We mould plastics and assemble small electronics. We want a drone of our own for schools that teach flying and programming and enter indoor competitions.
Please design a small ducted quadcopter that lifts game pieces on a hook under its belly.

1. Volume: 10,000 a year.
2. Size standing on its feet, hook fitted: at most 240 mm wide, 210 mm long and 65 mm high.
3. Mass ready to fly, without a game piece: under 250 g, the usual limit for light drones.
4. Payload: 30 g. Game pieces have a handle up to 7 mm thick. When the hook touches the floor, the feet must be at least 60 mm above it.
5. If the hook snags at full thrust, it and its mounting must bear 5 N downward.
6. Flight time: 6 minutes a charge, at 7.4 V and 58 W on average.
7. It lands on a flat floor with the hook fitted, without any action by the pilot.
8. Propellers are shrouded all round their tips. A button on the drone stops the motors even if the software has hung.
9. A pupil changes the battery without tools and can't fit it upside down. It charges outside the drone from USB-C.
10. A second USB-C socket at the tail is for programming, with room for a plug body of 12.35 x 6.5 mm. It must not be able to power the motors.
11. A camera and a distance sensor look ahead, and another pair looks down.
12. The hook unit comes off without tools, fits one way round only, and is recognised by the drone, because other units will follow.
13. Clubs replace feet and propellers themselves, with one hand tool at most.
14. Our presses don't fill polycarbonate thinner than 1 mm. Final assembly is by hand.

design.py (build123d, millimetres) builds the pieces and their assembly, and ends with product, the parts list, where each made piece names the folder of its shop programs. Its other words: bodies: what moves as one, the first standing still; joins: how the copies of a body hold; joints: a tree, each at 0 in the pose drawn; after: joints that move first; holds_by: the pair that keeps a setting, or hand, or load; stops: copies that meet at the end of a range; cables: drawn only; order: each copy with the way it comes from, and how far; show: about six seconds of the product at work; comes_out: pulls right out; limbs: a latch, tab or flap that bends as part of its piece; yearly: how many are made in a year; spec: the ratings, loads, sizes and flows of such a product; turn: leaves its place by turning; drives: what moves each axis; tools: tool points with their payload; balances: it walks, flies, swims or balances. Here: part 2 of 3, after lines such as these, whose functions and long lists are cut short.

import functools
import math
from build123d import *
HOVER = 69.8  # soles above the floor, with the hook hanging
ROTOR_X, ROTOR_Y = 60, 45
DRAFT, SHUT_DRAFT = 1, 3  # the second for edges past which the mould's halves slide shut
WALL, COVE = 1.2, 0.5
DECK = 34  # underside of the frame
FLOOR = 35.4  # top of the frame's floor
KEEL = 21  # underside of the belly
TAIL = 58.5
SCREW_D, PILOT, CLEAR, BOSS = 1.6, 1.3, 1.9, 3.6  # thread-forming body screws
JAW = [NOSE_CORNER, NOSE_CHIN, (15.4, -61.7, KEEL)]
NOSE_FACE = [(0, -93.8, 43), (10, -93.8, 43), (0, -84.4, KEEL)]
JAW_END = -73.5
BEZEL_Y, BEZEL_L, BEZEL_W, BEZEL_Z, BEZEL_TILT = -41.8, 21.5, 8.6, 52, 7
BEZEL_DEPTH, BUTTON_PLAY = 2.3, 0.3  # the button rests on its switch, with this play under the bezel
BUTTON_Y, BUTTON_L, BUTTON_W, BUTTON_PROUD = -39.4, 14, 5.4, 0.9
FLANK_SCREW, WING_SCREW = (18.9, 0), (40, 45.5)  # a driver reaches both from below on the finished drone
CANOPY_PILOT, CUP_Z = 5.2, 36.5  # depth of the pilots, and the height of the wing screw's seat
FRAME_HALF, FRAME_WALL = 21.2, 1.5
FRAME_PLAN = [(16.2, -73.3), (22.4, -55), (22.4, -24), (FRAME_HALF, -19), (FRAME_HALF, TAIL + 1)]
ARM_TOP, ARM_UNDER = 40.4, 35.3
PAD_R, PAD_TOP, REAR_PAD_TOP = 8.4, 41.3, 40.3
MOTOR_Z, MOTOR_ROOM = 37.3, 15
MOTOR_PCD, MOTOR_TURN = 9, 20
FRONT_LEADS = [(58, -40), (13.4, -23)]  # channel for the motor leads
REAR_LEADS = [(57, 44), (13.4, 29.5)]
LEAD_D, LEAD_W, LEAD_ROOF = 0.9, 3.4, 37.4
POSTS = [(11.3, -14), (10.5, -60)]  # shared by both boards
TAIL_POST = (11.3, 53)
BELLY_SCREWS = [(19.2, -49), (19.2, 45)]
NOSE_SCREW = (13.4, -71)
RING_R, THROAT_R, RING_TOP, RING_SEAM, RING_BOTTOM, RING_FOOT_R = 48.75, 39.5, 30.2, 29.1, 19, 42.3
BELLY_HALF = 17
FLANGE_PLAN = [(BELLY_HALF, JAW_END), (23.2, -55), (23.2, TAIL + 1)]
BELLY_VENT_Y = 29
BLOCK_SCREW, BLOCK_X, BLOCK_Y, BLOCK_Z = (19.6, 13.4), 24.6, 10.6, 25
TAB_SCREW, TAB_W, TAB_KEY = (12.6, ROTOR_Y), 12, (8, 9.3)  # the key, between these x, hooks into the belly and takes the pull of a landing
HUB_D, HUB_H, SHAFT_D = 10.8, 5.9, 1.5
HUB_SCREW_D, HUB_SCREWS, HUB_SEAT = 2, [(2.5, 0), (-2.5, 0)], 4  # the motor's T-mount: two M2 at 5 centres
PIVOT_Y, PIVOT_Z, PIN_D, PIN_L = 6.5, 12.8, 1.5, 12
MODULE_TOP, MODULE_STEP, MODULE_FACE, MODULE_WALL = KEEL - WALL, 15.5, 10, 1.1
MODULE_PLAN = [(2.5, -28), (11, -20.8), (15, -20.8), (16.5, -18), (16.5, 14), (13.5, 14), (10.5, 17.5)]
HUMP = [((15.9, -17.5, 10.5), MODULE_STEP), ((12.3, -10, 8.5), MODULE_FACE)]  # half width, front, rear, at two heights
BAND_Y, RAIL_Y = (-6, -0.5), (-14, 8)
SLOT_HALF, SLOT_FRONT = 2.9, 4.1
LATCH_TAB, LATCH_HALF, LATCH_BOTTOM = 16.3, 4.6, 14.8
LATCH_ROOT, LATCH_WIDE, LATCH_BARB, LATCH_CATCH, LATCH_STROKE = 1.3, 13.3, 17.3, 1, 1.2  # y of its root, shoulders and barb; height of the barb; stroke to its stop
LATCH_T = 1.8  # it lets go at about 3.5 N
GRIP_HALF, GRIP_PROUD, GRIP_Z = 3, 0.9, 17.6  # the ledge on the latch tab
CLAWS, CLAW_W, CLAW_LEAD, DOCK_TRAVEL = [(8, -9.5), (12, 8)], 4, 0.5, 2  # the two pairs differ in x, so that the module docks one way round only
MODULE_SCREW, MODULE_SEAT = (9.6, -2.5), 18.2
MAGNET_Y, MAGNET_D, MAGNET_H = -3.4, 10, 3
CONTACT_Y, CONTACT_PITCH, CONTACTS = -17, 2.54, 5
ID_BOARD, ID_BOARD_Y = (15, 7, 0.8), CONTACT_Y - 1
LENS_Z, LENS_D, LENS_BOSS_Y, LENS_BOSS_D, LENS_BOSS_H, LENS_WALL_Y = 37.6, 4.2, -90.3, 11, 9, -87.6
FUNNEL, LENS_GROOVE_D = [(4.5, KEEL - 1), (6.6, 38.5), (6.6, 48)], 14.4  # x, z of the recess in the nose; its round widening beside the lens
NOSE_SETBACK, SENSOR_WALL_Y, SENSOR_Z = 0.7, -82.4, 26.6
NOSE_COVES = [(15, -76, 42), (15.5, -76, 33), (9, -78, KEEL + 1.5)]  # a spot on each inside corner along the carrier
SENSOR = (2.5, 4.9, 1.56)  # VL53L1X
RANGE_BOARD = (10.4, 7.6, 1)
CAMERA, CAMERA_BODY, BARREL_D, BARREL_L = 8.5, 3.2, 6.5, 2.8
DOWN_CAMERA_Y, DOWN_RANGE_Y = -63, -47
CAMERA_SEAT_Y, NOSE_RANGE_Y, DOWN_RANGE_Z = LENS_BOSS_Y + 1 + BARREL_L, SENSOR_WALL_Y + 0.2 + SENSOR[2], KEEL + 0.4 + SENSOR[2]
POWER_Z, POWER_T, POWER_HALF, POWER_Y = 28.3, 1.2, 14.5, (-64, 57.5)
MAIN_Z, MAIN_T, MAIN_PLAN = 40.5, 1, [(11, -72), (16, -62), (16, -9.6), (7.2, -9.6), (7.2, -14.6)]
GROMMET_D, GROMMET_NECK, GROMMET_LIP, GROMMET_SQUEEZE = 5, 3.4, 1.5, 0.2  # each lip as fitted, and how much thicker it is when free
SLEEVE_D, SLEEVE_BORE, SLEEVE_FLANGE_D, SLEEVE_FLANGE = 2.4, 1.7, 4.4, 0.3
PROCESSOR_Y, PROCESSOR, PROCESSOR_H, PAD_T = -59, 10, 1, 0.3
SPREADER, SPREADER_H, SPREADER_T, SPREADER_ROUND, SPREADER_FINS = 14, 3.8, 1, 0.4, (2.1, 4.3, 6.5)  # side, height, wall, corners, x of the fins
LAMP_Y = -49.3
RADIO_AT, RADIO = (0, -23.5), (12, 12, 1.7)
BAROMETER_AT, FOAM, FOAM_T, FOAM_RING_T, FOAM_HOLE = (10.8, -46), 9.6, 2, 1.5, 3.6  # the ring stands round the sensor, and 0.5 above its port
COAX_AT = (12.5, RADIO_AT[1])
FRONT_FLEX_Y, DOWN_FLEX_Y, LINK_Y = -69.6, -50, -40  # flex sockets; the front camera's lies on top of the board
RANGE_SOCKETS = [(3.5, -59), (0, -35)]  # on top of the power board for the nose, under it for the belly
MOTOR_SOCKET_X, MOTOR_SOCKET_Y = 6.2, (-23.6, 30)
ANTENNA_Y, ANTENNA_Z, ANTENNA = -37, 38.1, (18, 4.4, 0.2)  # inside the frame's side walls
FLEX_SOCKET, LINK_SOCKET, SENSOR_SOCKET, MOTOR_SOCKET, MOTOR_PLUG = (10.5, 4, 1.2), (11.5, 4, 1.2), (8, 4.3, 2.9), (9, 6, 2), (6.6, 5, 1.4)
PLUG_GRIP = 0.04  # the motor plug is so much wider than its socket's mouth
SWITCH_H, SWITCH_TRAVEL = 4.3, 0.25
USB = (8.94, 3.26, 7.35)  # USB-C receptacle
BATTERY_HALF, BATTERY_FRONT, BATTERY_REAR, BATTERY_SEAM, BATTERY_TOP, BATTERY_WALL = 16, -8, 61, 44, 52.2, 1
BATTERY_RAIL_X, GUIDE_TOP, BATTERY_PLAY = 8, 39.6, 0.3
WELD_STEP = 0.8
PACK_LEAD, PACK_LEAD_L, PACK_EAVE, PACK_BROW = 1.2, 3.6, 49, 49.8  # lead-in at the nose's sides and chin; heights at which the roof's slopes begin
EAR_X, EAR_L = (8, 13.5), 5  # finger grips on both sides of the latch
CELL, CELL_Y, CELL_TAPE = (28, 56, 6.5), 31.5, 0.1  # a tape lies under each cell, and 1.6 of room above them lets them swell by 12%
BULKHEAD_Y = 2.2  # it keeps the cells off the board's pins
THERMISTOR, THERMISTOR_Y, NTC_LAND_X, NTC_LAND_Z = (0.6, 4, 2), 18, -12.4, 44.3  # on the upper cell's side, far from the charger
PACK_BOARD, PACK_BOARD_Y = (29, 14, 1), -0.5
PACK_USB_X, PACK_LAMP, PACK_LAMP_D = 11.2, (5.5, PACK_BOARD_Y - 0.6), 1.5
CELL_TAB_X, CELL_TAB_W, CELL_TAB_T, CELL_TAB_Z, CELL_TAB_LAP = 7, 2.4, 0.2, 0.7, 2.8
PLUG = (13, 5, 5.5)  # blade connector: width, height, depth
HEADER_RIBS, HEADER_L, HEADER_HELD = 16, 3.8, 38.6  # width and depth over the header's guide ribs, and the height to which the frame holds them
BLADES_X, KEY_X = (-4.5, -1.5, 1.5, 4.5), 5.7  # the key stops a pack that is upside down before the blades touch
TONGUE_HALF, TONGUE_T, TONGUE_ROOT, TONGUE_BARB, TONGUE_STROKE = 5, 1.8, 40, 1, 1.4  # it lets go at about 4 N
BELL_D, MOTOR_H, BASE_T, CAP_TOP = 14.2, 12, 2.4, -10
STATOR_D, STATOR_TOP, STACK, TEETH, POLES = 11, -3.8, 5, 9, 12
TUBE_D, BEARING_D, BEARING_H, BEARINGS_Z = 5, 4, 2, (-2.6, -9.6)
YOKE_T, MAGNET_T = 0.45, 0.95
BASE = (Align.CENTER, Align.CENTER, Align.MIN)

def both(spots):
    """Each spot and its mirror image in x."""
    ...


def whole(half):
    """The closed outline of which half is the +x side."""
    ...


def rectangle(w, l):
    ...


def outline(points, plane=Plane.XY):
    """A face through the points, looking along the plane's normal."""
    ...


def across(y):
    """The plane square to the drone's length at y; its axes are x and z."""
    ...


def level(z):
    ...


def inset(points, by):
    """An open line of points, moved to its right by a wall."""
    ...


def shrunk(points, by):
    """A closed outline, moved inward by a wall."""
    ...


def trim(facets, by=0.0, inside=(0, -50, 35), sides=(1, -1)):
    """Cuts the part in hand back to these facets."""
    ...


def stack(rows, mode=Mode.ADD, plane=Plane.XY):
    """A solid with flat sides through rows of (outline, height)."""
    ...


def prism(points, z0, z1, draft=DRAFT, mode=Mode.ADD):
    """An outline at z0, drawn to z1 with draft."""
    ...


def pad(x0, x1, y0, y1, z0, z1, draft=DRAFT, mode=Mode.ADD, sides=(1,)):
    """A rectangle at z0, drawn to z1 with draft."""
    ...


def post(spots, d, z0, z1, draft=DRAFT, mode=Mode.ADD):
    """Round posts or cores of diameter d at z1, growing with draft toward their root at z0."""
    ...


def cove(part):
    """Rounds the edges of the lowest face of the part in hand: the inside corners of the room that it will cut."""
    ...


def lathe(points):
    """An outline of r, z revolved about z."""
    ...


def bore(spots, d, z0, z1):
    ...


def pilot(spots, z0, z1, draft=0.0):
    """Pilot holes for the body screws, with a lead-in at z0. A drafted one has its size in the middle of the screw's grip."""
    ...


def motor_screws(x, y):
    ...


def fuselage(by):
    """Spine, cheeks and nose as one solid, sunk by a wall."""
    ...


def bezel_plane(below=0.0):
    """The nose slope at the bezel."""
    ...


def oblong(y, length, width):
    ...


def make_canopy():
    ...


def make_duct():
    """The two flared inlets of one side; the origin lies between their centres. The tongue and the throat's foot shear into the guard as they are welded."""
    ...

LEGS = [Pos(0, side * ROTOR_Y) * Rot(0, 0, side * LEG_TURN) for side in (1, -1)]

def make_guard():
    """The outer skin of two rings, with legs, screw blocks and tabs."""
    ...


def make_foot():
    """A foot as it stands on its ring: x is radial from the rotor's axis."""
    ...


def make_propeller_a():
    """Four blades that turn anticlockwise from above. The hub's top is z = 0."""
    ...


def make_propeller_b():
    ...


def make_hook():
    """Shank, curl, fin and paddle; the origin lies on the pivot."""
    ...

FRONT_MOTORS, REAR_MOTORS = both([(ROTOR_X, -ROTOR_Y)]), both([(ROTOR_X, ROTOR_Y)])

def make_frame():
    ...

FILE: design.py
# ================================================================ belly
@functools.cache
def make_belly():
    rim, floor = DECK - WALL, KEEL + WALL
    tub = lambda by: whole([(BELLY_HALF - by, JAW_END - 5), (BELLY_HALF - by, TAIL + 1 - by)])
    blocks, tabs = [both([(x, y), (x, -y)]) for x, y in (BLOCK_SCREW, TAB_SCREW)]
    with BuildPart() as room:
        stack([(shrunk(tub(WALL), 0.2), floor), (tub(WALL), DECK - 0.8), (tub(WALL - 0.9), DECK + 0.1)])
        trim([JAW], WALL)
        cove(room)
    with BuildPart() as p:
        prism(tub(0), rim, KEEL)
        trim([JAW])
        chamfer(p.faces().sort_by(Axis.Z)[0].edges().filter_by(lambda e: e.center().Y > JAW_END), 0.5)
        prism(whole(FLANGE_PLAN), rim, DECK, 0)
        for side in (1, -1):
            add(Pos(side * BELLY_HALF, 0, rim) * flange_cove(side))
        add(room.part, mode=Mode.SUBTRACT)
        split(bisect_by=Plane(origin=(0, JAW_END + 0.15, DECK), z_dir=(0, 1, 0.01)), keep=Keep.TOP)
        # bosses, sensor seats, dock and vents
        post(tabs, BOSS, floor, POWER_Z - 1.3)
        pilot(tabs, KEEL, POWER_Z)
        bore(both(BELLY_SCREWS), CLEAR, rim, DECK)
        bore(blocks, BOSS + 0.4, rim, DECK)
        post(blocks, BOSS + 0.4, DECK, DECK - 0.4, 45, Mode.SUBTRACT)
        bore(both([FLANK_SCREW]), BOSS, rim - 2 * COVE, DECK)
        seat = KEEL + 0.8 + BARREL_L
        post([(0, DOWN_CAMERA_Y)], BARREL_D + 2.1, floor, seat)
        pad(CAMERA / 2 + 0.1, CAMERA / 2 + 1.2, DOWN_CAMERA_Y - 3, DOWN_CAMERA_Y + 3, floor, seat + 1.5, 0.5, sides=(1, -1))
        pad(BARREL_D / 2, CAMERA / 2 + 0.5, DOWN_CAMERA_Y - 3, DOWN_CAMERA_Y + 3, floor, seat, 0.5, sides=(1, -1))
        post([(0, DOWN_CAMERA_Y)], BARREL_D + 0.15, seat + 1, KEEL - 1, 0.5, Mode.SUBTRACT)
        w, l = RANGE_BOARD[0] / 2, RANGE_BOARD[1] / 2
        pad(w - 1, w + 1.2, DOWN_RANGE_Y - l, DOWN_RANGE_Y + l, floor, DOWN_RANGE_Z + 0.9, 0.5, sides=(1, -1))
        pad(-w - 0.2, w + 0.2, DOWN_RANGE_Y - l - 1, DOWN_RANGE_Y + l + 1, DOWN_RANGE_Z, DOWN_RANGE_Z + 2, -0.5, Mode.SUBTRACT)
        with BuildSketch(level(KEEL - 1)):
            with Locations((0, DOWN_RANGE_Y)):
                Rectangle(SENSOR[0] + 0.8, SENSOR[1] + 0.8)
            with Locations((0, CONTACT_Y)):
                Rectangle(CONTACTS * CONTACT_PITCH + 0.6, 3.2)
            with Locations(*[(math.copysign(sum(TAB_KEY) / 2 - 0.05, x), y) for x, y in tabs]):
                Rectangle(TAB_KEY[1] - TAB_KEY[0] + 0.2, TAB_W + 0.4)
            with Locations((0, LATCH_BARB - 1)):
                Rectangle(2 * SLOT_HALF, 2.5)
            with Locations((0, BELLY_VENT_Y)), GridLocations(3.6, 0, 5, 1):
                SlotOverall(16, 1.6, rotation=90)
        extrude(amount=WALL + 1, mode=Mode.SUBTRACT)
        for x, y in both(CLAWS):
            hole = [(x + u, y + (DOCK_TRAVEL + 1.5) / 2 + v) for u, v in rectangle(CLAW_W + 0.5, DOCK_TRAVEL + 1.8)]
            stack([(shrunk(hole, -CLAW_LEAD), KEEL), (hole, KEEL + CLAW_LEAD), (hole, floor)], Mode.SUBTRACT)
        extrude(usb_opening(), amount=-4, mode=Mode.SUBTRACT)
        latch_notch(Mode.SUBTRACT)
    return p.part


def flange_cove(side):
    """The round between the tub's wall and the underside of its flange."""
    with BuildPart() as p:
        with BuildSketch(across(FLANGE_PLAN[1][1])):
            add(outline([(-side * 0.3, 0), (side * COVE, 0), (side * COVE, -COVE), (-side * 0.3, -COVE)]))
            with Locations((side * COVE, -COVE)):
                Circle(COVE, mode=Mode.SUBTRACT)
        extrude(amount=FLANGE_PLAN[1][1] - TAIL)
    return p.part


def latch_notch(mode):
    """Room in the belly's rear wall for the battery latch to be pressed down; its floor is the latch's stop."""
    pad(-TONGUE_HALF - 0.7, TONGUE_HALF + 0.7, TAIL - 2, TAIL + 2, FLOOR - TONGUE_T - TONGUE_STROKE, DECK + 1, -3, mode)


def usb_opening():
    """Room for a USB-C plug's body of 12.35 x 6.5."""
    with BuildSketch(across(TAIL - 1)) as s:
        with Locations((0, POWER_Z - USB[1] / 2)):
            RectangleRounded(12.8, 6.9, 2)
    return s.sketch


# ================================================================ nose, button
def lens_boss(y, by=0.0):
    with BuildSketch(across(y)) as s:
        with Locations((0, LENS_Z)):
            Circle(LENS_BOSS_D / 2 - by)
            Rectangle(20, LENS_BOSS_H - 2 * by, mode=Mode.INTERSECT)
    return s.sketch


def funnel(by):
    """The recess for lens and rangefinder, grown by a wall."""
    shape, shelf = shrunk(whole(FUNNEL), -by), LENS_Z - CAMERA / 2 - 1
    with BuildPart() as p:
        stack([(shape, -SENSOR_WALL_Y - by), (shrunk(shape, -0.25), 97)], plane=Plane.XZ)
        with Locations(Plane((0, LENS_WALL_Y + by, LENS_Z), z_dir=(0, -1, 0))):
            Cone(LENS_GROOVE_D / 2 + by, LENS_GROOVE_D / 2 + by + 0.2, 10, align=BASE)
        extrude(outline([(LENS_WALL_Y + by, shelf - 0.1 + by), (LENS_WALL_Y + by, 50), (-70, 50), (-70, shelf - 0.4 + by)], Plane.YZ), amount=12, both=True, mode=Mode.SUBTRACT)
    return p.part


@functools.cache
def make_nose_carrier():
    wall, (x, y) = 1, NOSE_SCREW
    bottom = lambda by: Plane(origin=(0, JAW_END, KEEL + 0.4 + by), z_dir=(0, 0.03, 1))
    with BuildPart() as room:
        add(fuselage(WALL + 0.1 + wall))
        trim([NOSE_FACE], NOSE_SETBACK + wall, sides=(1,))
        split(bisect_by=across(-60), keep=Keep.TOP)
        split(bisect_by=bottom(wall), keep=Keep.TOP)
        front = room.faces().sort_by_distance((0, LENS_WALL_Y, SENSOR_Z + 6))[0]
        fillet([*front.edges(), *(room.edges().sort_by_distance(spot)[0] for spot in both(NOSE_COVES))], COVE)
        add(funnel(wall), mode=Mode.SUBTRACT)
    with BuildPart() as lugs:
        for side in (1, -1):
            end = [(side * (x - BOSS / 2), FLOOR), (side * (x + BOSS / 2), FLOOR), (side * (x + BOSS / 2), FLOOR + 4), (side * (x - BOSS / 2), FLOOR + 4)]
            stack([(shrunk(end, 0.03), -y - BOSS / 2), (shrunk(end, -0.2), 88)], plane=Plane.XZ)
        add(fuselage(WALL + 0.6), mode=Mode.INTERSECT)
    with BuildPart() as p:
        add(fuselage(WALL + 0.1))
        trim([NOSE_FACE], NOSE_SETBACK, sides=(1,))
        split(bisect_by=across(JAW_END), keep=Keep.TOP)
        split(bisect_by=bottom(0), keep=Keep.TOP)
        add(funnel(0), mode=Mode.SUBTRACT)
        add(room.part, mode=Mode.SUBTRACT)
        extrude(lens_boss(CAMERA_SEAT_Y), amount=CAMERA_SEAT_Y - LENS_BOSS_Y, taper=DRAFT)
        add(lugs.part)
        with Locations(Plane((0, CAMERA_SEAT_Y, LENS_Z), z_dir=(0, -1, 0))):
            Cone(BARREL_D / 2 + 0.15, BARREL_D / 2 + 0.1, BARREL_L + 0.05, align=BASE, mode=Mode.SUBTRACT)
            Cylinder(LENS_D / 2 + 0.1, 6, align=BASE, mode=Mode.SUBTRACT)
        with BuildSketch(across(SENSOR_WALL_Y - 0.5)):
            with Locations((0, SENSOR_Z)):
                RectangleRounded(SENSOR[0] + 0.5, SENSOR[1] + 0.5, 0.3)
        extrude(amount=-2, mode=Mode.SUBTRACT)
        with BuildSketch(across(SENSOR_WALL_Y + wall)):  # seats of the range board
            with Locations(*both([(RANGE_BOARD[0] / 2 - 0.6, SENSOR_Z)])):
                Rectangle(1, RANGE_BOARD[1] - 2)
        extrude(amount=SENSOR_WALL_Y + wall - NOSE_RANGE_Y)
        pilot(both([NOSE_SCREW]), FLOOR, FLOOR + 4)
    return p.part


def sloped(shape, top, bottom, draft=DRAFT):
    """An outline between two planes below the nose slope; it narrows upward."""
    with BuildPart() as p:
        prism(shape, BEZEL_Z - 6, BEZEL_Z + 4, draft)
        split(bisect_by=bezel_plane(top), keep=Keep.BOTTOM)
        split(bisect_by=bezel_plane(bottom), keep=Keep.TOP)
    return p.part


@functools.cache
def make_bezel():
    """Clear surround of the button, and light pipe of the lamp."""
    with BuildPart() as p:
        add(sloped(oblong(BEZEL_Y, BEZEL_L + 0.1, BEZEL_W + 0.1), 0, WALL + 0.5))
        add(sloped(oblong(BEZEL_Y, BEZEL_L + 2.4, BEZEL_W + 2.4), WALL + 0.05, BEZEL_DEPTH, 0))  # flange
        post([(0, LAMP_Y)], 2, BEZEL_Z - 2.5, MAIN_Z + MAIN_T + 1.8)
        prism(oblong(BUTTON_Y, BUTTON_L + 0.6, BUTTON_W + 0.6), BEZEL_Z - 6, BEZEL_Z + 4, mode=Mode.SUBTRACT)
    return p.part


@functools.cache
def make_button():
    flange = BEZEL_DEPTH + BUTTON_PLAY
    with BuildPart() as p:
        add(sloped(oblong(BUTTON_Y, BUTTON_L + 0.2, BUTTON_W + 0.2), -BUTTON_PROUD, flange + 0.5))
        fillet(p.faces().sort_by(Axis.Z)[-1].edges(), 0.4)
        add(sloped(oblong(BUTTON_Y, BUTTON_L + 1.8, BUTTON_W + 2), flange, flange + 1, 0))  # flange
        add(sloped(oblong(BUTTON_Y, BUTTON_L - 2, BUTTON_W - 2), WALL - BUTTON_PROUD, flange + 1.5), mode=Mode.SUBTRACT)
        pad(-BUTTON_W / 2 + 0.9, BUTTON_W / 2 - 0.9, BUTTON_Y - 0.7, BUTTON_Y + 0.7, BEZEL_Z + 0.4, MAIN_Z + MAIN_T + SWITCH_H)  # stem
    return p.part


# ================================================================ mission module
def hump(by):
    (low, z0), (high, z1) = HUMP
    return [(whole([(w - by * 1.2, front + by * 1.7), (w - by * 1.2, rear - by)]), z + by * (z == z1)) for (w, front, rear), z in ((low, z0), (high, z1))]


def hook_slot(mode):
    """The slot for the hook's root, widened at its end for the latch tab."""
    pad(-SLOT_HALF, SLOT_HALF, SLOT_FRONT, 25, MODULE_FACE, MODULE_TOP + 1, -0.5, mode)
    pad(-LATCH_HALF - 0.3, LATCH_HALF + 0.3, LATCH_TAB - 1, 25, MODULE_STEP - 1, MODULE_TOP + 1, -0.5, mode)


@functools.cache
def module_body():
    with BuildPart() as p:
        prism(whole(MODULE_PLAN), MODULE_TOP, MODULE_STEP, SHUT_DRAFT)
        stack(hump(0))
        stack([(whole([(w + 0.5 - 0.2 * (z == MODULE_STEP), y) for y in BAND_Y]), z) for (w, _, _), z in HUMP])
    return p.part


@functools.cache
def make_module_housing():
    plan, wall = whole(MODULE_PLAN), MODULE_WALL
    with BuildPart() as inside:
        pad(-SLOT_HALF - wall - 0.2, SLOT_HALF + wall + 0.2, SLOT_FRONT - wall - 0.2, 20, MODULE_FACE, MODULE_TOP)
        pad(-LATCH_HALF - 1.6, LATCH_HALF + 1.6, LATCH_TAB - 2.4, 20, MODULE_STEP, MODULE_TOP)
        pad(-PIN_L / 2 - 1.3, PIN_L / 2 + 1.3, PIVOT_Y - 1.9, PIVOT_Y + 3, MODULE_FACE, PIVOT_Z + 1.8)  # pin cradles
        post(both([MODULE_SCREW]), BOSS, MODULE_FACE, MODULE_SEAT)
        post([(0, MAGNET_Y)], MAGNET_D + 2.2, MODULE_FACE, MODULE_FACE + wall + MAGNET_H)
        pad(ID_BOARD[0] / 2 - 1.2, ID_BOARD[0] / 2 + 1.2, ID_BOARD_Y - 2.5, ID_BOARD_Y + ID_BOARD[1] / 2 + 1.2, MODULE_FACE, MODULE_TOP, sides=(1, -1))
        pad(-0.6, 0.6, -28, ID_BOARD_Y - ID_BOARD[1] / 2 + 0.8, MODULE_STEP, MODULE_TOP)
        add(module_body(), mode=Mode.INTERSECT)
    with BuildPart() as upper:
        prism(shrunk(plan, wall), MODULE_TOP, MODULE_STEP + wall, SHUT_DRAFT)
        cove(upper)
    with BuildPart() as lower:
        stack(hump(wall))
        fillet(lower.edges().filter_by(lambda e: e.center().Z < MODULE_STEP - 1), COVE)
        extrude(lower.faces().sort_by(Axis.Z)[-1], wall + 0.1)
    with BuildPart() as p:
        add(module_body())
        add([upper.part, lower.part], mode=Mode.SUBTRACT)
        add(inside.part)
        hook_slot(Mode.SUBTRACT)
        pad(-LATCH_HALF - 0.3, LATCH_HALF + 0.3, LATCH_WIDE - 0.3, LATCH_TAB, MODULE_TOP - LATCH_STROKE, MODULE_TOP + 1, -0.5, Mode.SUBTRACT)  # the latch's stop
        pad(-SLOT_HALF, SLOT_HALF, LATCH_ROOT, SLOT_FRONT + 1, KEEL - LATCH_T - 0.3, MODULE_TOP + 1, -0.5, Mode.SUBTRACT)  # room for the latch to bend
        pad(-PIN_L / 2 - 0.2, PIN_L / 2 + 0.2, PIVOT_Y - PIN_D / 2 - 0.05, PIVOT_Y + PIN_D / 2 + 0.05, PIVOT_Z - PIN_D / 2, MODULE_TOP + 1, -0.5, Mode.SUBTRACT)
        post([(0, MAGNET_Y)], MAGNET_D + 0.2, MODULE_STEP, MODULE_FACE + wall, 0.5, Mode.SUBTRACT)
        w, l = ID_BOARD[0] / 2 + 0.15, ID_BOARD[1] / 2 + 0.15
        pad(-w, w, ID_BOARD_Y - l, ID_BOARD_Y + l, MODULE_TOP - ID_BOARD[2], MODULE_TOP + 1, 0, Mode.SUBTRACT)
        pilot(both([MODULE_SCREW]), MODULE_SEAT, MODULE_FACE + 2)
    return p.part


@functools.cache
def make_module_lid():
    tongue, catch = SLOT_HALF - 0.3, KEEL + WALL + 0.15
    with BuildPart() as p:
        with BuildSketch(level(MODULE_TOP)):
            add(outline(whole(MODULE_PLAN)))
            add(outline(whole([(MODULE_PLAN[4][0] + 0.6, y) for y in RAIL_Y])))
            add(outline(whole([(tongue + 1.1, LATCH_ROOT), (tongue + 1.1, LATCH_WIDE - 1.1), (LATCH_HALF + 1.1, LATCH_WIDE - 1.1), (LATCH_HALF + 1.1, 20)])), mode=Mode.SUBTRACT)
            add(outline(whole([(tongue, LATCH_ROOT - 1), (tongue, LATCH_WIDE), (LATCH_HALF, LATCH_WIDE), (LATCH_HALF, LATCH_TAB + WALL)])))
            with Locations((0, ID_BOARD_Y)):
                Rectangle(ID_BOARD[0] - 2.4, ID_BOARD[1] - 1.6, mode=Mode.SUBTRACT)
            with Locations(*[(x, y - 1) for x, y in both(CLAWS)]):
                Rectangle(CLAW_W + 0.4, 2, mode=Mode.SUBTRACT)
        extrude(amount=WALL)
        pad(-tongue, tongue, LATCH_ROOT - 2.5, LATCH_TAB + 0.5, MODULE_TOP, KEEL - LATCH_T)
        pad(-LATCH_HALF, LATCH_HALF, LATCH_TAB, LATCH_TAB + WALL, MODULE_TOP, LATCH_BOTTOM, 0.5)
        grip = LATCH_TAB + WALL + GRIP_PROUD
        extrude(outline([(LATCH_TAB + 0.5, GRIP_Z), (grip, GRIP_Z), (grip, GRIP_Z - 0.9), (LATCH_TAB + 0.5, GRIP_Z - 2.3)], Plane.YZ), amount=GRIP_HALF, both=True)
        # barb, claws, pin keepers and screw cups
        extrude(outline([(LATCH_BARB - 2, KEEL), (LATCH_BARB - 0.5, KEEL + LATCH_CATCH), (LATCH_BARB, KEEL + LATCH_CATCH), (LATCH_BARB, KEEL)], Plane.YZ), amount=tongue - 0.2, both=True)
        for x, y in both(CLAWS):
            claw = [(y, KEEL), (y, catch), (y - 1.3, catch), (y - 1.8, catch + 0.3), (y - 1.8, catch + 1.1), (y + 1.2, catch + 1.1), (y + 1.3, KEEL)]
            hook = extrude(outline(claw, Plane.YZ.offset(x)), amount=CLAW_W / 2, both=True)
            chamfer(p.faces().sort_by_distance(hook.faces().sort_by(Axis.Z)[-1].center())[0].edges(), CLAW_LEAD)
        pad(tongue + 1.5, PIN_L / 2 - 0.1, PIVOT_Y - 0.65, PIVOT_Y + 0.65, MODULE_TOP, PIVOT_Z + PIN_D / 2 + 0.15, sides=(1, -1))
        post(both([MODULE_SCREW]), BOSS + 1.8, MODULE_TOP, MODULE_SEAT)
        post(both([MODULE_SCREW]), BOSS - 0.2, KEEL + 1, MODULE_SEAT + 1.1, mode=Mode.SUBTRACT)
        bore(both([MODULE_SCREW]), CLEAR, MODULE_SEAT, KEEL)
    return p.part


# ================================================================ battery
PACK_SLOPES = [[(BATTERY_HALF - 0.1, 0, PACK_EAVE), (BATTERY_HALF - 0.1, 9, PACK_EAVE), (BATTERY_HALF - 2.7, 0, BATTERY_TOP)],
               [(0, BATTERY_FRONT, PACK_BROW), (9, BATTERY_FRONT, PACK_BROW), (0, BATTERY_FRONT + 6, BATTERY_TOP)],
               [(0, BATTERY_FRONT, FLOOR + PACK_LEAD), (9, BATTERY_FRONT, FLOOR + PACK_LEAD), (0, BATTERY_FRONT + PACK_LEAD_L, FLOOR)]]


def pack_plan(by):
    return shrunk(whole([(BATTERY_HALF - PACK_LEAD, BATTERY_FRONT), (BATTERY_HALF, BATTERY_FRONT + PACK_LEAD_L), (BATTERY_HALF, BATTERY_REAR)]), by)


@functools.cache
def pack_body(by):
    """The whole pack with its eaves and the lead-ins round its nose, sunk by a wall."""
    with BuildPart() as p:
        stack([(pack_plan(by + 0.12), FLOOR + by), (pack_plan(by), BATTERY_SEAM), (pack_plan(by + 0.12), BATTERY_TOP - by)])
        trim(PACK_SLOPES, by, (0, CELL_Y, BATTERY_SEAM))
    return p.part


def pack_room(way):
    """The room in the lid (1) or in the tray (-1), with its corners rounded; it runs on past the seam."""
    by = BATTERY_WALL + COVE
    with BuildPart() as p:
        stack([(pack_plan(by - 0.02), BATTERY_SEAM - 1.5 * way), (pack_plan(by + 0.12), BATTERY_TOP - by if way > 0 else FLOOR + by)])
        trim(PACK_SLOPES, by, (0, CELL_Y, BATTERY_SEAM))
        offset(amount=COVE, kind=Kind.ARC)
    return p.part

def pack_ribs(root, tip):
    """The slots for the board, and the bulkhead with its gaps for the cells' tabs."""
    gap = CELL_TAB_W / 2 + 0.4
    with BuildPart() as p:
        for y in (PACK_BOARD_Y - 1.1, PACK_BOARD_Y + PACK_BOARD[2] + 0.1):
            pad(PACK_BOARD[0] / 2 - 0.8, BATTERY_HALF, y - 0.05, y + 1.05, root, tip, 0.5, sides=(1, -1))
        pad(gap - CELL_TAB_X, CELL_TAB_X - gap, BULKHEAD_Y, BULKHEAD_Y + 1.1, root, tip, 0.5)
        pad(CELL_TAB_X + gap, BATTERY_HALF, BULKHEAD_Y, BULKHEAD_Y + 1.1, root, tip, 0.5, sides=(1, -1))
        pad(PACK_BOARD[0] / 2 - 0.8, BATTERY_HALF, PACK_BOARD_Y + PACK_BOARD[2] + 0.5, BULKHEAD_Y + 0.5, root, tip, 0.5, sides=(1, -1))
        add(pack_body(BATTERY_WALL / 2), mode=Mode.INTERSECT)
    return p.part


def weld_step(mode):
    """The tray's lip and the lid's rebate: a shear joint for the ultrasonic weld, drawn as it is when welded."""
    prism(pack_plan(BATTERY_WALL / 2), BATTERY_SEAM, BATTERY_SEAM + WELD_STEP, mode=mode)


def pack_openings():
    """The notches of both sockets, which widen toward the seam."""
    with BuildSketch(across(BATTERY_FRONT - 1)) as s:
        for x, half, high in ((0, PLUG[0] / 2 + 0.1, PLUG[1] / 2 + 0.15), (PACK_USB_X, USB[1] / 2 + 0.1, USB[0] / 2 + 0.2)):
            with Locations((x, BATTERY_SEAM)):
                add(outline(whole([(half, -high), (half + high * math.tan(math.radians(SHUT_DRAFT)), 0), (half, high)])))
    return s.sketch


@functools.cache
def make_battery_tray():
    wall = BATTERY_WALL
    with BuildPart() as p:
        add(pack_body(0))
        split(bisect_by=level(BATTERY_SEAM), keep=Keep.BOTTOM)
        fillet(p.faces().sort_by(Axis.Z)[0].edges().filter_by(Axis.Y), wall)
        weld_step(Mode.ADD)
        add(pack_room(-1), mode=Mode.SUBTRACT)
        add(pack_ribs(FLOOR + wall, BATTERY_SEAM - 0.5))
        for y in (CELL_Y - 20, CELL_Y + 20):  # ribs that centre the cells
            pad(CELL[0] / 2 + 0.3, BATTERY_HALF - 0.5, y - 0.6, y + 0.6, FLOOR + wall, BATTERY_SEAM - 0.5, 0.5, sides=(1, -1))
        extrude(pack_openings(), amount=-2.5, mode=Mode.SUBTRACT)
        (inner, ear), root, end = EAR_X, BATTERY_REAR - 0.5, BATTERY_REAR + EAR_L
        for x0, x1, y0, bottom in ((inner, ear - 0.5, root, BATTERY_SEAM - wall), (ear - 1.4, ear, root, FLOOR + wall), (ear - 1, ear + 0.7, end - 1.3, FLOOR + wall)):  # each grip's web, ear and bead
            pad(x0, x1, y0, end, BATTERY_SEAM, bottom, 0.5, sides=(1, -1))
    return p.part


@functools.cache
def make_battery_lid():
    with BuildPart() as p:
        add(pack_body(0))
        add(pack_room(1), mode=Mode.SUBTRACT)
        split(bisect_by=level(BATTERY_SEAM), keep=Keep.TOP)
        weld_step(Mode.SUBTRACT)
        add(pack_ribs(BATTERY_TOP - BATTERY_WALL, BATTERY_SEAM + WELD_STEP + 0.2))
        bore([PACK_LAMP], PACK_LAMP_D, PACK_BROW, BATTERY_TOP)  # window of the charging lamp, and vent
        extrude(pack_openings(), amount=-2.5, mode=Mode.SUBTRACT)
    return p.part


# ================================================================ boards and pads
def board(points, thickness, holes=(), d=CLEAR):
    with BuildPart() as p:
        with BuildSketch() as plan:
            add(outline(points))
            fillet(plan.vertices(), 1)
        extrude(amount=thickness)
        if holes:
            bore(holes, d, -1, 3)
    return p.part


LEAD_NOTCH_X = 13.2
POWER_PLAN = [(POWER_HALF, POWER_Y[0]), *[at for y in MOTOR_SOCKET_Y for at in ((POWER_HALF, y - 4.3), (LEAD_NOTCH_X, y - 3), (LEAD_NOTCH_X, y + 3), (POWER_HALF, y + 4.3))], (POWER_HALF, POWER_Y[1])]
PACK_PLAN = [(PACK_BOARD[0] / 2, -PACK_BOARD[1] / 2), (PACK_BOARD[0] / 2, PACK_BOARD[1] / 2 - 1.8), (PACK_BOARD[0] / 2 - 1.8, PACK_BOARD[1] / 2)]


def make_power_board():
    return board(whole(POWER_PLAN), POWER_T, both([*POSTS, TAIL_POST]))


def make_main_board():
    return board(whole(MAIN_PLAN), MAIN_T, both(POSTS), GROMMET_NECK)


def make_range_board():
    return board(rectangle(*RANGE_BOARD[:2]), RANGE_BOARD[2])


def make_battery_board():
    return board(whole(PACK_PLAN), PACK_BOARD[2])


def make_module_board():
    return board(rectangle(*ID_BOARD[:2]), ID_BOARD[2])


def make_thermal_pad():
    with BuildPart() as p:
        with BuildSketch():
            RectangleRounded(PROCESSOR, PROCESSOR, 1)
        extrude(amount=PAD_T)
    return p.part


def make_barometer_foam():
    with BuildPart() as p:
        with BuildSketch():
            RectangleRounded(FOAM, FOAM, 1)
        extrude(amount=FOAM_T)
    return p.part


def make_barometer_ring():
    with BuildPart() as p:
        with BuildSketch():
            RectangleRounded(FOAM, FOAM, 1)
            Circle(FOAM_HOLE / 2, mode=Mode.SUBTRACT)
        extrude(amount=FOAM_RING_T)
    return p.part


def make_heat_spreader():
    """A finned section that rides on the processor alone. The light pipe passes between its middle fins as the canopy goes on."""
    with BuildPart() as p:
        with BuildSketch(Plane.XZ) as comb:
            Rectangle(SPREADER, SPREADER_T, align=(Align.CENTER, Align.MIN))
            with Locations(*both([(x, 0) for x in SPREADER_FINS])):
                Rectangle(SPREADER_T, SPREADER_H, align=(Align.CENTER, Align.MIN))
            fillet(comb.vertices(), SPREADER_ROUND)
        extrude(amount=SPREADER / 2, both=True)
    return p.part


# ================================================================ bought parts
def make_motor_base():
    """The mounting face is z = 0, and the motor hangs below it."""
    upper, lower = BEARINGS_Z
    with BuildPart() as p:
        add(lathe([(BEARING_D / 2, 0), (BELL_D / 2 - 0.3, 0), (BELL_D / 2, -0.3), (BELL_D / 2, -BASE_T), (TUBE_D / 2 + 0.5, -BASE_T), (TUBE_D / 2 + 0.5, STATOR_TOP), (TUBE_D / 2, STATOR_TOP),
                   (TUBE_D / 2, lower), (BEARING_D / 2, lower), (BEARING_D / 2, lower + BEARING_H), (1.6, lower + BEARING_H), (1.6, upper), (BEARING_D / 2, upper)]))
        with PolarLocations(MOTOR_PCD / 2, 4):
            Cylinder(1, 2 * BASE_T, mode=Mode.SUBTRACT)
    return p.part


def make_motor_stator():
    with BuildPart() as p:
        with BuildSketch(level(STATOR_TOP)):
            Circle(STATOR_D / 2)
            Circle(STATOR_D / 2 - 0.5, mode=Mode.SUBTRACT)
            with PolarLocations(STATOR_D / 2, TEETH, 180 / TEETH):
                Rectangle(2, 0.8, mode=Mode.SUBTRACT)
            with PolarLocations(4, TEETH):
                Rectangle(2.4, 0.9)
            Circle(TUBE_D / 2 + 0.6)
            Circle(TUBE_D / 2, mode=Mode.SUBTRACT)
        extrude(amount=-STACK)
    return p.part


def make_motor_windings():
    with BuildPart() as p:
        for k in range(TEETH):
            with BuildSketch(Plane.YZ.rotated((0, 0, k * 360 / TEETH)).offset(3.2)):
                with Locations((0, STATOR_TOP - STACK / 2)):
                    RectangleRounded(2.1, STACK + 1.6, 0.9)
                    Rectangle(0.9, STACK, mode=Mode.SUBTRACT)
            extrude(amount=1.65)
        add(lathe([(3.6, STATOR_TOP + 0.6), (4.3, STATOR_TOP + 0.6), (4.3, STATOR_TOP + 1.1), (3.6, STATOR_TOP + 1.1)]))  # star point and lead-outs
    return p.part


def make_motor_bearing():
    return lathe([(SHAFT_D / 2, 0), (1.05, 0), (1.05, 0.1), (1.65, 0.1), (1.65, 0), (BEARING_D / 2, 0), (BEARING_D / 2, BEARING_H), (1.65, BEARING_H), (1.65, BEARING_H - 0.1), (1.05, BEARING_H - 0.1), (1.05, BEARING_H), (SHAFT_D / 2, BEARING_H)])


def make_motor_bell():
    """Steel yoke and vented aluminium cap."""
    r, rim, hub = BELL_D / 2, -BASE_T - 0.3, BEARINGS_Z[1] - 0.02
    with BuildPart() as p:
        add(lathe([(r - YOKE_T, rim), (r, rim), (r, -10.5), (r - 0.4, -11), (4.6, -MOTOR_H), (SHAFT_D / 2, -MOTOR_H), (SHAFT_D / 2, hub), (1.05, hub), (1.05, CAP_TOP), (4, CAP_TOP), (4.6, -10.9), (r - YOKE_T, CAP_TOP)]))
        with Locations((0, 0, -11)):
            with PolarLocations(5.5, 6, 30):
                Box(1.5, 3.2, 3, mode=Mode.SUBTRACT)
        bore(HUB_SCREWS, HUB_SCREW_D, -MOTOR_H, hub)
    return p.part


def make_motor_magnets():
    outer = BELL_D / 2 - YOKE_T
    with BuildPart() as p:
        with BuildSketch(level(STATOR_TOP + 0.2)):
            Circle(outer)
            Circle(outer - MAGNET_T, mode=Mode.SUBTRACT)
            with PolarLocations(outer - MAGNET_T, POLES):
                Rectangle(2 * MAGNET_T - 0.3, 0.5, mode=Mode.SUBTRACT)
        extrude(amount=-STACK - 0.4)
    return p.part


def make_motor_shaft():
    """With its shim and retaining clip."""
    top, end, r = BEARINGS_Z[0] + BEARING_H + 0.02, -MOTOR_H - HUB_SEAT + 0.3, SHAFT_D / 2
    return lathe([(0, top + 0.9), (r, top + 0.9), (r, top + 0.5), (1.5, top + 0.5), (1.5, top + 0.2), (1.05, top + 0.2), (1.05, top), (r, top), (r, end + 0.2), (r - 0.2, end), (0, end)])


def make_tapping_screw(length):
    r = SCREW_D / 2
    with BuildPart() as p:
        add(lathe([(0, 1.3), (1.05, 1.3), (1.5, 0.8), (1.5, 0), (r, 0), (r, 1.3 - length), (0.15, -length), (0, -length)]))
        with Locations((0, 0, 1.3)):
            Box(1.6, 0.4, 1.4, mode=Mode.SUBTRACT)
            Box(0.4, 1.6, 1.4, mode=Mode.SUBTRACT)
    return p.part


def make_motor_screw(length):
    """ISO 10642 M2."""
    with BuildPart() as p:
        add(lathe([(0, 0), (2.24, 0), (1, -1.24), (1, 0.2 - length), (0.8, -length), (0, -length)]))
        with BuildSketch():
            RegularPolygon(0.65, 6, major_radius=False)
        extrude(amount=-0.8, mode=Mode.SUBTRACT)
    return p.part


def make_hub_screw():
    """ISO 4762 M2 x 6."""
    r, length = HUB_SCREW_D / 2, 6
    with BuildPart() as p:
        add(lathe([(0, 2), (1.7, 2), (1.9, 1.8), (1.9, 0), (r, 0), (r, 0.2 - length), (r - 0.2, -length), (0, -length)]))
        with BuildSketch(level(2)):
            RegularPolygon(0.75, 6, major_radius=False)
        extrude(amount=-1, mode=Mode.SUBTRACT)
    return p.part


def chamfered_rod(d, length, edge):
    return lathe([(0, 0), (d / 2 - edge, 0), (d / 2, edge), (d / 2, length - edge), (d / 2 - edge, length), (0, length)])


def make_hook_pin():
    return chamfered_rod(PIN_D, PIN_L, 0.15)


def make_magnet():
    return chamfered_rod(MAGNET_D, MAGNET_H, 0.2)


def make_grommet():
    r, neck, hole, lip = GROMMET_D / 2, GROMMET_NECK / 2, SLEEVE_D / 2, GROMMET_LIP + GROMMET_SQUEEZE
    low, high = -lip, MAIN_T + lip
    return lathe([(hole, low), (r - 0.5, low), (r, low + 0.5), (r, 0), (neck, 0), (neck, MAIN_T), (r, MAIN_T), (r, high - 0.5), (r - 0.5, high), (hole, high)])


def make_grommet_sleeve():
    """Takes the screw's clamping force down to the post, and so sets the grommet's squeeze."""
    r, hole, low, high = SLEEVE_D / 2, SLEEVE_BORE / 2, -GROMMET_LIP, MAIN_T + GROMMET_LIP
    return lathe([(hole, low), (r, low), (r, high), (SLEEVE_FLANGE_D / 2, high), (SLEEVE_FLANGE_D / 2, high + SLEEVE_FLANGE), (hole, high + SLEEVE_FLANGE)])


def make_camera():
    """The body's front face is z = 0, and the lens looks along +z."""
    with BuildPart() as p:
        Box(CAMERA, CAMERA, CAMERA_BODY, align=(Align.CENTER, Align.CENTER, Align.MAX))
        add(lathe([(0, 0), (BARREL_D / 2, 0), (BARREL_D / 2, BARREL_L), (LENS_D / 2, BARREL_L), (LENS_D / 2, BARREL_L + 0.6), (1.6, BARREL_L + 0.6), (1, BARREL_L + 0.1), (0, BARREL_L + 0.4)]))
    return p.part


def block(w, l, h):
    with BuildPart() as p:
        Box(w, l, h, align=BASE)
    return p.part


def socket(w, l, h, mouth):
    """A board socket that opens toward -y; mouth: width, depth, height."""
    with BuildPart() as p:
        Box(w, l, h, align=BASE)
        with Locations((0, (mouth[1] - l) / 2, h / 2)):
            Box(*mouth, mode=Mode.SUBTRACT)
    return p.part


def make_range_sensor():
    return block(*SENSOR)


def make_processor():
    return block(PROCESSOR, PROCESSOR, PROCESSOR_H)


def make_radio_module():
    return block(*RADIO)


def make_antenna():
    return block(*ANTENNA)


def make_coax_socket():
    with BuildPart() as p:
        Box(2.6, 2.6, 0.35, align=BASE)
        Cylinder(1, 2, align=BASE)
    return p.part


def make_flex_socket():
    return socket(*FLEX_SOCKET, (FLEX_SOCKET[0] - 2, 2, 0.35))


def make_link_socket():
    return socket(*LINK_SOCKET, (LINK_SOCKET[0] - 2, 2, 0.35))


def make_sensor_socket():
    return socket(*SENSOR_SOCKET, (SENSOR_SOCKET[0] - 1.6, 3, 1.8))


def make_motor_socket():
    return socket(*MOTOR_SOCKET, (MOTOR_PLUG[0] - PLUG_GRIP, MOTOR_PLUG[1] - 1.5, MOTOR_PLUG[2]))


def make_motor_plug():
    return block(*MOTOR_PLUG)


def make_usb_socket():
    """USB-C receptacle along +z, from its back to its mouth."""
    with BuildPart() as p:
        with BuildSketch():
            RectangleRounded(USB[0], USB[1], 1.3)
        extrude(amount=USB[2])
        with BuildSketch(level(USB[2])):
            RectangleRounded(8.34, 2.56, 1.2)
            Rectangle(6.69, 0.7, mode=Mode.SUBTRACT)
        extrude(amount=-6.2, mode=Mode.SUBTRACT)
    return p.part


def make_battery_header():
    """Stands on the power board between two guide ribs; four blades and a key point to the tail."""
    middle = BATTERY_SEAM - POWER_Z - POWER_T
    with BuildPart() as p:
        Box(PLUG[0], PLUG[2] - 2 * BATTERY_PLAY, middle + PLUG[1] / 2, align=BASE)
        with Locations((0, BATTERY_PLAY + (HEADER_L - PLUG[2]) / 2)):
            Box(HEADER_RIBS, HEADER_L, HEADER_HELD - POWER_Z - POWER_T, align=BASE)
        with Locations(*[(x, PLUG[2] / 2 + 2, middle) for x in BLADES_X]):
            Box(0.6, 6, 3.4)
        with Locations((KEY_X, PLUG[2] / 2 + 2.75, middle)):
            Box(0.8, 7.5, 3.4)
    return p.part


def make_battery_socket():
    depth = PACK_BOARD_Y - BATTERY_FRONT
    with BuildPart() as p:
        Box(PLUG[0], PLUG[1], depth, align=BASE)
        with Locations(*[(x, 0, depth) for x in BLADES_X]):
            Box(0.6, 4, 11, mode=Mode.SUBTRACT)
        with Locations((KEY_X, 0, depth)):
            Box(1, 4, 13.6, mode=Mode.SUBTRACT)
    return p.part


def make_dock_contacts():
    """Spring pins as they stand pressed on the module's pads."""
    with BuildPart() as p:
        Box(CONTACTS * CONTACT_PITCH, CONTACT_PITCH, POWER_Z - KEEL - 0.2, align=BASE)
        with GridLocations(CONTACT_PITCH, 0, CONTACTS, 1):
            Cylinder(0.45, POWER_Z - MODULE_TOP, align=BASE)
    return p.part


def make_cell():
    """Its tabs leave the pouch near the flat face. They are soldered while the cell lies flat beside the board, and bend as it is folded up."""
    land = PACK_BOARD_Y + PACK_BOARD[2] - CELL_Y
    with BuildPart() as p:
        Box(*CELL, align=BASE)
        fillet(p.edges().filter_by(Axis.Y), 2)
        for side in (1, -1):
            with BuildSketch(Plane.YZ.offset(side * CELL_TAB_X)) as tab:
                fold = [(0, CELL_TAB_Z), (land, CELL_TAB_Z), (land, CELL_TAB_Z + CELL_TAB_LAP)]
                add(outline([*fold, *inset(fold, CELL_TAB_T)[::-1]]))
                for corner, radius in ((fold[1], 3 * CELL_TAB_T), (inset(fold, CELL_TAB_T)[1], 2 * CELL_TAB_T)):
                    fillet(tab.vertices().sort_by_distance(corner)[0], radius)
            extrude(amount=CELL_TAB_W / 2, both=True)
    return p.part


def make_thermistor():
    with BuildPart() as p:
        Box(*THERMISTOR)
    return p.part


def make_switch_body():
    with BuildPart() as p:
        Box(6, 6, 3.5, align=BASE)
        bore([(0, 0)], 3.6, 2.5 - SWITCH_TRAVEL, 4)
        with GridLocations(7.5, 4.5, 2, 2):
            Box(1.5, 0.7, 0.3, align=BASE)
    return p.part


def make_switch_plunger():
    with BuildPart() as p:
        post([(0, 0)], 3.5, 2.5, SWITCH_H, 0)
    return p.part


# ================================================================ places
def at(x, y, z, turn=0):
    return Pos(x, y, z + HOVER) * Rot(0, 0, turn)


OVER = Rot(0, 180, 0)  # upside down
FORWARD = Rot(90, 0, 0)  # z toward the nose
HOME = at(0, 0, 0)
# name, x, y, angle of the first blade, 1 for anticlockwise from above
ROTORS = [("front left", ROTOR_X, -ROTOR_Y, -22, 1), ("front right", -ROTOR_X, -ROTOR_Y, -52, -1), ("rear right", -ROTOR_X, ROTOR_Y, -33, 1), ("rear left", ROTOR_X, ROTOR_Y, -3, -1)]
STATORS = [at(x, y, MOTOR_Z, -math.copysign(MOTOR_TURN, x)) for _, x, y, _, _ in ROTORS]
BELLS = [at(x, y, MOTOR_Z, turn) for _, x, y, turn, _ in ROTORS]
HUBS = [bell * Pos(0, 0, -MOTOR_H) for bell in BELLS]
SIDES = [at(side * ROTOR_X, 0, 0, 90 - side * 90) for side in (1, -1)]
POWER_TOP, MAIN_TOP = POWER_Z + POWER_T, MAIN_Z + MAIN_T
MOTOR_SOCKETS = [at(math.copysign(MOTOR_SOCKET_X, x), MOTOR_SOCKET_Y[y > 0], POWER_Z, math.copysign(90, x)) * OVER for _, x, y, _, _ in ROTORS]
PLUGGED = Pos(0, (MOTOR_PLUG[1] - MOTOR_SOCKET[1]) / 2 - 1.5, (MOTOR_SOCKET[2] - MOTOR_PLUG[2]) / 2)
RANGE_BOARDS = [at(0, NOSE_RANGE_Y + RANGE_BOARD[2], SENSOR_Z) * FORWARD, at(0, DOWN_RANGE_Y, DOWN_RANGE_Z + RANGE_BOARD[2]) * OVER]
DOWN_CAMERA_Z = KEEL + 0.8 + BARREL_L
PACK_BOARD_AT = at(0, PACK_BOARD_Y + PACK_BOARD[2], FLOOR + BATTERY_WALL + PACK_BOARD[1] / 2) * FORWARD
CELLS_TOP = FLOOR + BATTERY_WALL + 2 * (CELL_TAPE + CELL[2])
CELLS = [at(0, CELL_Y, FLOOR + BATTERY_WALL + CELL_TAPE), at(0, CELL_Y, CELLS_TOP) * OVER]
THERMISTOR_AT = (-(CELL[0] + THERMISTOR[0]) / 2, THERMISTOR_Y, CELLS_TOP - CELL[2] / 2)
LEAN = math.tan(math.radians(DRAFT))
ANTENNA_X = FRAME_PLAN[1][0] - FRAME_WALL - (ARM_TOP + 0.1 - ANTENNA_Z) * LEAN
ANTENNAS = [HOME * Plane((side * ANTENNA_X, ANTENNA_Y, ANTENNA_Z), (0, 1, 0), (-side, 0, LEAN)).location for side in (1, -1)]
BLOCKS, TABS = [both([(x, y), (x, -y)]) for x, y in (BLOCK_SCREW, TAB_SCREW)]

if __name__ == "__main__":
    short, long, longest = (make_tapping_screw(length) for length in (6, 8, 10))
    base, stator, windings, bearing = make_motor_base(), make_motor_stator(), make_motor_windings(), make_motor_bearing()
    bell, magnets, shaft = make_motor_bell(), make_motor_magnets(), make_motor_shaft()
    assembly = Compound(children=[
        HOME * make_frame(),  # Frame-1
        HOME * make_canopy(),  # Canopy-1
        HOME * make_belly(),  # Belly-1
        HOME * make_nose_carrier(),  # Nose carrier-1
        HOME * make_bezel(),  # Bezel-1
        HOME * make_button(),  # Button-1
        *[side * make_guard() for side in SIDES],  # Guard
        *[side * make_duct() for side in SIDES],  # Duct
        *[side * leg * make_foot() for side in SIDES for leg in LEGS],  # Foot
        *[place * base for place in STATORS],  # Motor base
        *[place * stator for place in STATORS],  # Motor stator
        *[place * windings for place in STATORS],  # Motor windings
        *[place * Pos(0, 0, z) * bearing for place in STATORS for z in BEARINGS_Z],  # Motor bearing
        *[place * bell for place in BELLS],  # Motor bell
        *[place * magnets for place in BELLS],  # Motor magnets
        *[place * shaft for place in BELLS],  # Motor shaft
        *[at(*spot, PAD_TOP) * make_motor_screw(6) for motor in FRONT_MOTORS for spot in motor_screws(*motor)],  # Front motor screw
        *[at(*spot, REAR_PAD_TOP) * make_motor_screw(5) for motor in REAR_MOTORS for spot in motor_screws(*motor)],  # Rear motor screw
        *[hub * make_propeller_a() for hub in HUBS[::2]],  # Propeller A
        *[hub * make_propeller_b() for hub in HUBS[1::2]],  # Propeller B
        *[hub * Pos(*spot, -HUB_SEAT) * OVER * make_hub_screw() for hub in HUBS for spot in HUB_SCREWS],  # Propeller screw
        at(0, 0, POWER_Z) * make_power_board(),  # Power board-1
        at(0, BATTERY_FRONT - PLUG[2] / 2, POWER_TOP) * make_battery_header(),  # Battery header-1
        at(0, CONTACT_Y, POWER_Z) * OVER * make_dock_contacts(),  # Dock contacts-1
        at(0, POWER_Y[1] + 0.7 - USB[2], POWER_Z - USB[1] / 2) * Rot(-90, 0, 0) * make_usb_socket(),  # USB socket-1
        *[place * make_motor_socket() for place in MOTOR_SOCKETS],  # Motor socket
        *[place * PLUGGED * make_motor_plug() for place in MOTOR_SOCKETS],  # Motor plug
        at(0, 0, MAIN_Z) * make_main_board(),  # Main board-1
        *[at(x, y, MAIN_Z) * make_grommet() for x, y in both(POSTS)],  # Grommet
        *[at(x, y, MAIN_Z) * make_grommet_sleeve() for x, y in both(POSTS)],  # Grommet sleeve
        at(0, PROCESSOR_Y, MAIN_TOP) * make_processor(),  # Processor-1
        at(0, PROCESSOR_Y, MAIN_TOP + PROCESSOR_H) * make_thermal_pad(),  # Thermal pad-1
        at(0, PROCESSOR_Y, MAIN_TOP + PROCESSOR_H + PAD_T) * make_heat_spreader(),  # Heat spreader-1
        at(*RADIO_AT, MAIN_TOP) * make_radio_module(),  # Radio module-1
        at(*BAROMETER_AT, MAIN_TOP) * make_barometer_ring(),  # Barometer ring-1
        at(*BAROMETER_AT, MAIN_TOP + FOAM_RING_T) * make_barometer_foam(),  # Barometer foam-1
        at(0, BUTTON_Y, MAIN_TOP) * make_switch_body(),  # Switch body-1
        at(0, BUTTON_Y, MAIN_TOP) * make_switch_plunger(),  # Switch plunger-1
        *[at(x, y, MAIN_TOP) * make_coax_socket() for x, y in both([COAX_AT])],  # Coax socket
        *[place * make_antenna() for place in ANTENNAS],  # Antenna
        *[place * make_flex_socket() for place in (at(0, FRONT_FLEX_Y, MAIN_TOP), at(0, DOWN_FLEX_Y, MAIN_Z) * OVER)],  # Flex socket
        *[place * make_link_socket() for place in (at(0, LINK_Y, MAIN_Z, 180) * OVER, at(0, LINK_Y, POWER_TOP, 180))],  # Link socket
        at(0, CAMERA_SEAT_Y, LENS_Z) * FORWARD * make_camera(),  # Camera-1
        at(0, DOWN_CAMERA_Y, DOWN_CAMERA_Z) * OVER * make_camera(),  # Camera-2
        *[place * make_range_board() for place in RANGE_BOARDS],  # Range board
        *[place * Pos(0, 0, RANGE_BOARD[2]) * make_range_sensor() for place in RANGE_BOARDS],  # Range sensor
        *[place * Rot(180, 0, 0) * make_sensor_socket() for place in RANGE_BOARDS],  # Sensor socket
        at(*RANGE_SOCKETS[0], POWER_TOP) * make_sensor_socket(),  # Sensor socket-3
        at(*RANGE_SOCKETS[1], POWER_Z) * OVER * make_sensor_socket(),  # Sensor socket-4
        HOME * make_battery_tray(),  # Battery tray-1
        HOME * make_battery_lid(),  # Battery lid-1
        *[place * make_cell() for place in CELLS],  # Cell
        at(*THERMISTOR_AT) * make_thermistor(),  # Thermistor-1
        PACK_BOARD_AT * make_battery_board(),  # Battery board-1
        at(0, PACK_BOARD_Y, BATTERY_SEAM) * FORWARD * make_battery_socket(),  # Battery socket-1
        at(PACK_USB_X, PACK_BOARD_Y, BATTERY_SEAM) * FORWARD * Rot(0, 0, 90) * make_usb_socket(),  # Charging socket-1
        HOME * make_module_housing(),  # Module housing-1
        HOME * make_module_lid(),  # Module lid-1
        at(0, ID_BOARD_Y, MODULE_TOP - ID_BOARD[2]) * make_module_board(),  # Module board-1
        at(0, MAGNET_Y, MODULE_FACE + MODULE_WALL) * make_magnet(),  # Pickup magnet-1
        at(-PIN_L / 2, PIVOT_Y, PIVOT_Z) * Rot(0, 90, 0) * make_hook_pin(),  # Hook pin-1
        at(0, PIVOT_Y, PIVOT_Z) * make_hook(),  # Hook-1
        *[at(x, y, POWER_Z) * OVER * short for x, y in both([*POSTS, TAIL_POST])],  # Power board screw
        *[at(x, y, MAIN_TOP + GROMMET_LIP + SLEEVE_FLANGE) * long for x, y in both(POSTS)],  # Main board screw
        *[at(x, y, CUP_Z) * OVER * short for x, y in both([WING_SCREW])],  # Canopy screw
        *[at(x, y, DECK) * OVER * longest for x, y in both([FLANK_SCREW])],  # Flank screw
        *[at(x, y, DECK) * OVER * short for x, y in both([NOSE_SCREW])],  # Nose screw
        *[at(x, y, DECK - WALL) * OVER * short for x, y in both(BELLY_SCREWS)],  # Belly screw
        *[at(x, y, RING_SEAM - 1.6) * OVER * long for x, y in BLOCKS],  # Guard screw
        *[at(x, y, RING_BOTTOM) * OVER * long for x, y in TABS],  # Tab screw
        *[at(x, y, MODULE_SEAT + 1.1) * short for x, y in both([MODULE_SCREW])],  # Module screw
    ])


# ================================================================ product
def copies(name, count, first=1):
    return [f"{name}-{k}" for k in range(first, first + count)]


def made(name, material, finish):
    return {name: {"folder": name.lower().replace(" ", "_"), "material": material, "finish": finish}}


def unit(bought, material, finish, grams, **more):
    return {"bought": bought, "material": material, "finish": finish, "grams": grams, **more}


def tapped(spots, z0, z1):
    """M2 holes."""
    return [{"male": False, "d": 2, "pitch": 0.4, "from": [x, y, z0], "to": [x, y, z1]} for x, y in spots]


def put(names, way=None, travel=30):
    return {"put": [names] if isinstance(names, str) else names, **({"from": way, "travel": travel} if way else {})}


def point(x, y, z):
    return [x, y, z + HOVER]


def cable(d, finish, *way, body="frame"):
    return {"d": d, "finish": finish, "through": [[body, point(*spot), list(heading)] for spot, heading in way]}


ABOVE, BELOW, AHEAD, BEHIND = [0, 0, 1], [0, 0, -1], [0, -1, 0], [0, 1, 0]
LIGHT, DARK, BLACK, SMOKED = "#b9bbba plastic", "#585d60 plastic", "#1d1d1e plastic", "#8c8e90 clear"
MOTOR = "brushless outrunner motor 1105, 5000 KV, 7.4 V, 6 A, shaft 1.5"
SWITCH = "tactile switch 6 x 6 x 4.3, surface mount, 5 N"
PROPELLERS = ["Propeller A-1", "Propeller B-1", "Propeller A-2", "Propeller B-2"]
# A rotor lifts 60 g at 17,000 rpm and 5.2 mN m, and 68 g, its share with the payload, at 18,000 rpm and 5.8 mN m.
# The motor gives 1.9 mN m an ampere: 6 mN m at 3.6 A, and 10.5 mN m at the 6 A that its controller allows, where the rotor lifts 120 g at 24,000 rpm.
# In hover it loses 4 to 5 W, which the rotor's air carries off at about 40 K of rise; 6 A is for bursts.
RATED_TORQUE, PEAK_TORQUE, TOP_SPEED = 0.006, 0.0105, 28000 * 6  # N m; degrees a second that the motor bears
PACK = ["Battery tray-1", "Battery lid-1", "Cell-1", "Cell-2", "Thermistor-1", "Battery board-1", "Battery socket-1", "Charging socket-1"]
TONGUE_PIVOT = TONGUE_ROOT + 1
TONGUE_ANGLE = round(math.degrees(math.atan(TONGUE_STROKE / (TAIL + 1 - TONGUE_PIVOT))), 1)


def motor_lead(x, y, k):
    """One of the three leads from a motor's base, along its channel and round the power board's edge to the plug."""
    side, bend, drop_x = math.copysign(1, x), 3.2, POWER_HALF + 0.5
    a, b = (Vector(*spot) for spot in inset(REAR_LEADS if y > 0 else FRONT_LEADS, k * LEAD_D))
    way, centre = (b - a).normalized(), Vector(ROTOR_X, y)
    near = a + way * (centre - a).dot(way)
    start = near + way * math.sqrt((BELL_D / 2) ** 2 - (near - centre).length ** 2)
    on_line = lambda x: (a + way * ((x - a.X) / way.X)).Y
    plug_y, plug_z, z = MOTOR_SOCKET_Y[y > 0] + 1.2 * k, POWER_Z - MOTOR_SOCKET[2] / 2, MOTOR_Z - 1.6
    plug_x = MOTOR_SOCKET_X + MOTOR_SOCKET[1] / 2 + 1.5
    along, inward = (side * way.X, way.Y, 0), (-side, 0, 0)
    return cable(LEAD_D, "black rubber", ((side * start.X, start.Y, z), along), ((side * (drop_x + bend), on_line(drop_x + bend), z), along), ((side * drop_x, on_line(drop_x), z - bend), BELOW),
                 ((side * drop_x, on_line(drop_x), plug_z + bend), BELOW), ((side * (drop_x - bend), plug_y, plug_z), inward), ((side * plug_x, plug_y, plug_z), inward))


def antenna_lead(side):
    """It stays ahead of the battery's bay, and its bow leaves the main board free to float."""
    x, z = ANTENNA_X - 0.6, MAIN_TOP + 1.4
    return cable(0.8, "grey rubber", ((side * x, ANTENNA_Y + 1, ANTENNA_Z), BEHIND), ((side * (x - 0.6), COAX_AT[1] - 4.5, z - 1.6), (0, 1, 0.6)),
                 ((side * (x - 4.6), COAX_AT[1], z), (-side, 0, 0)), ((side * (COAX_AT[0] + 1), COAX_AT[1], z), (-side, 0, 0)))
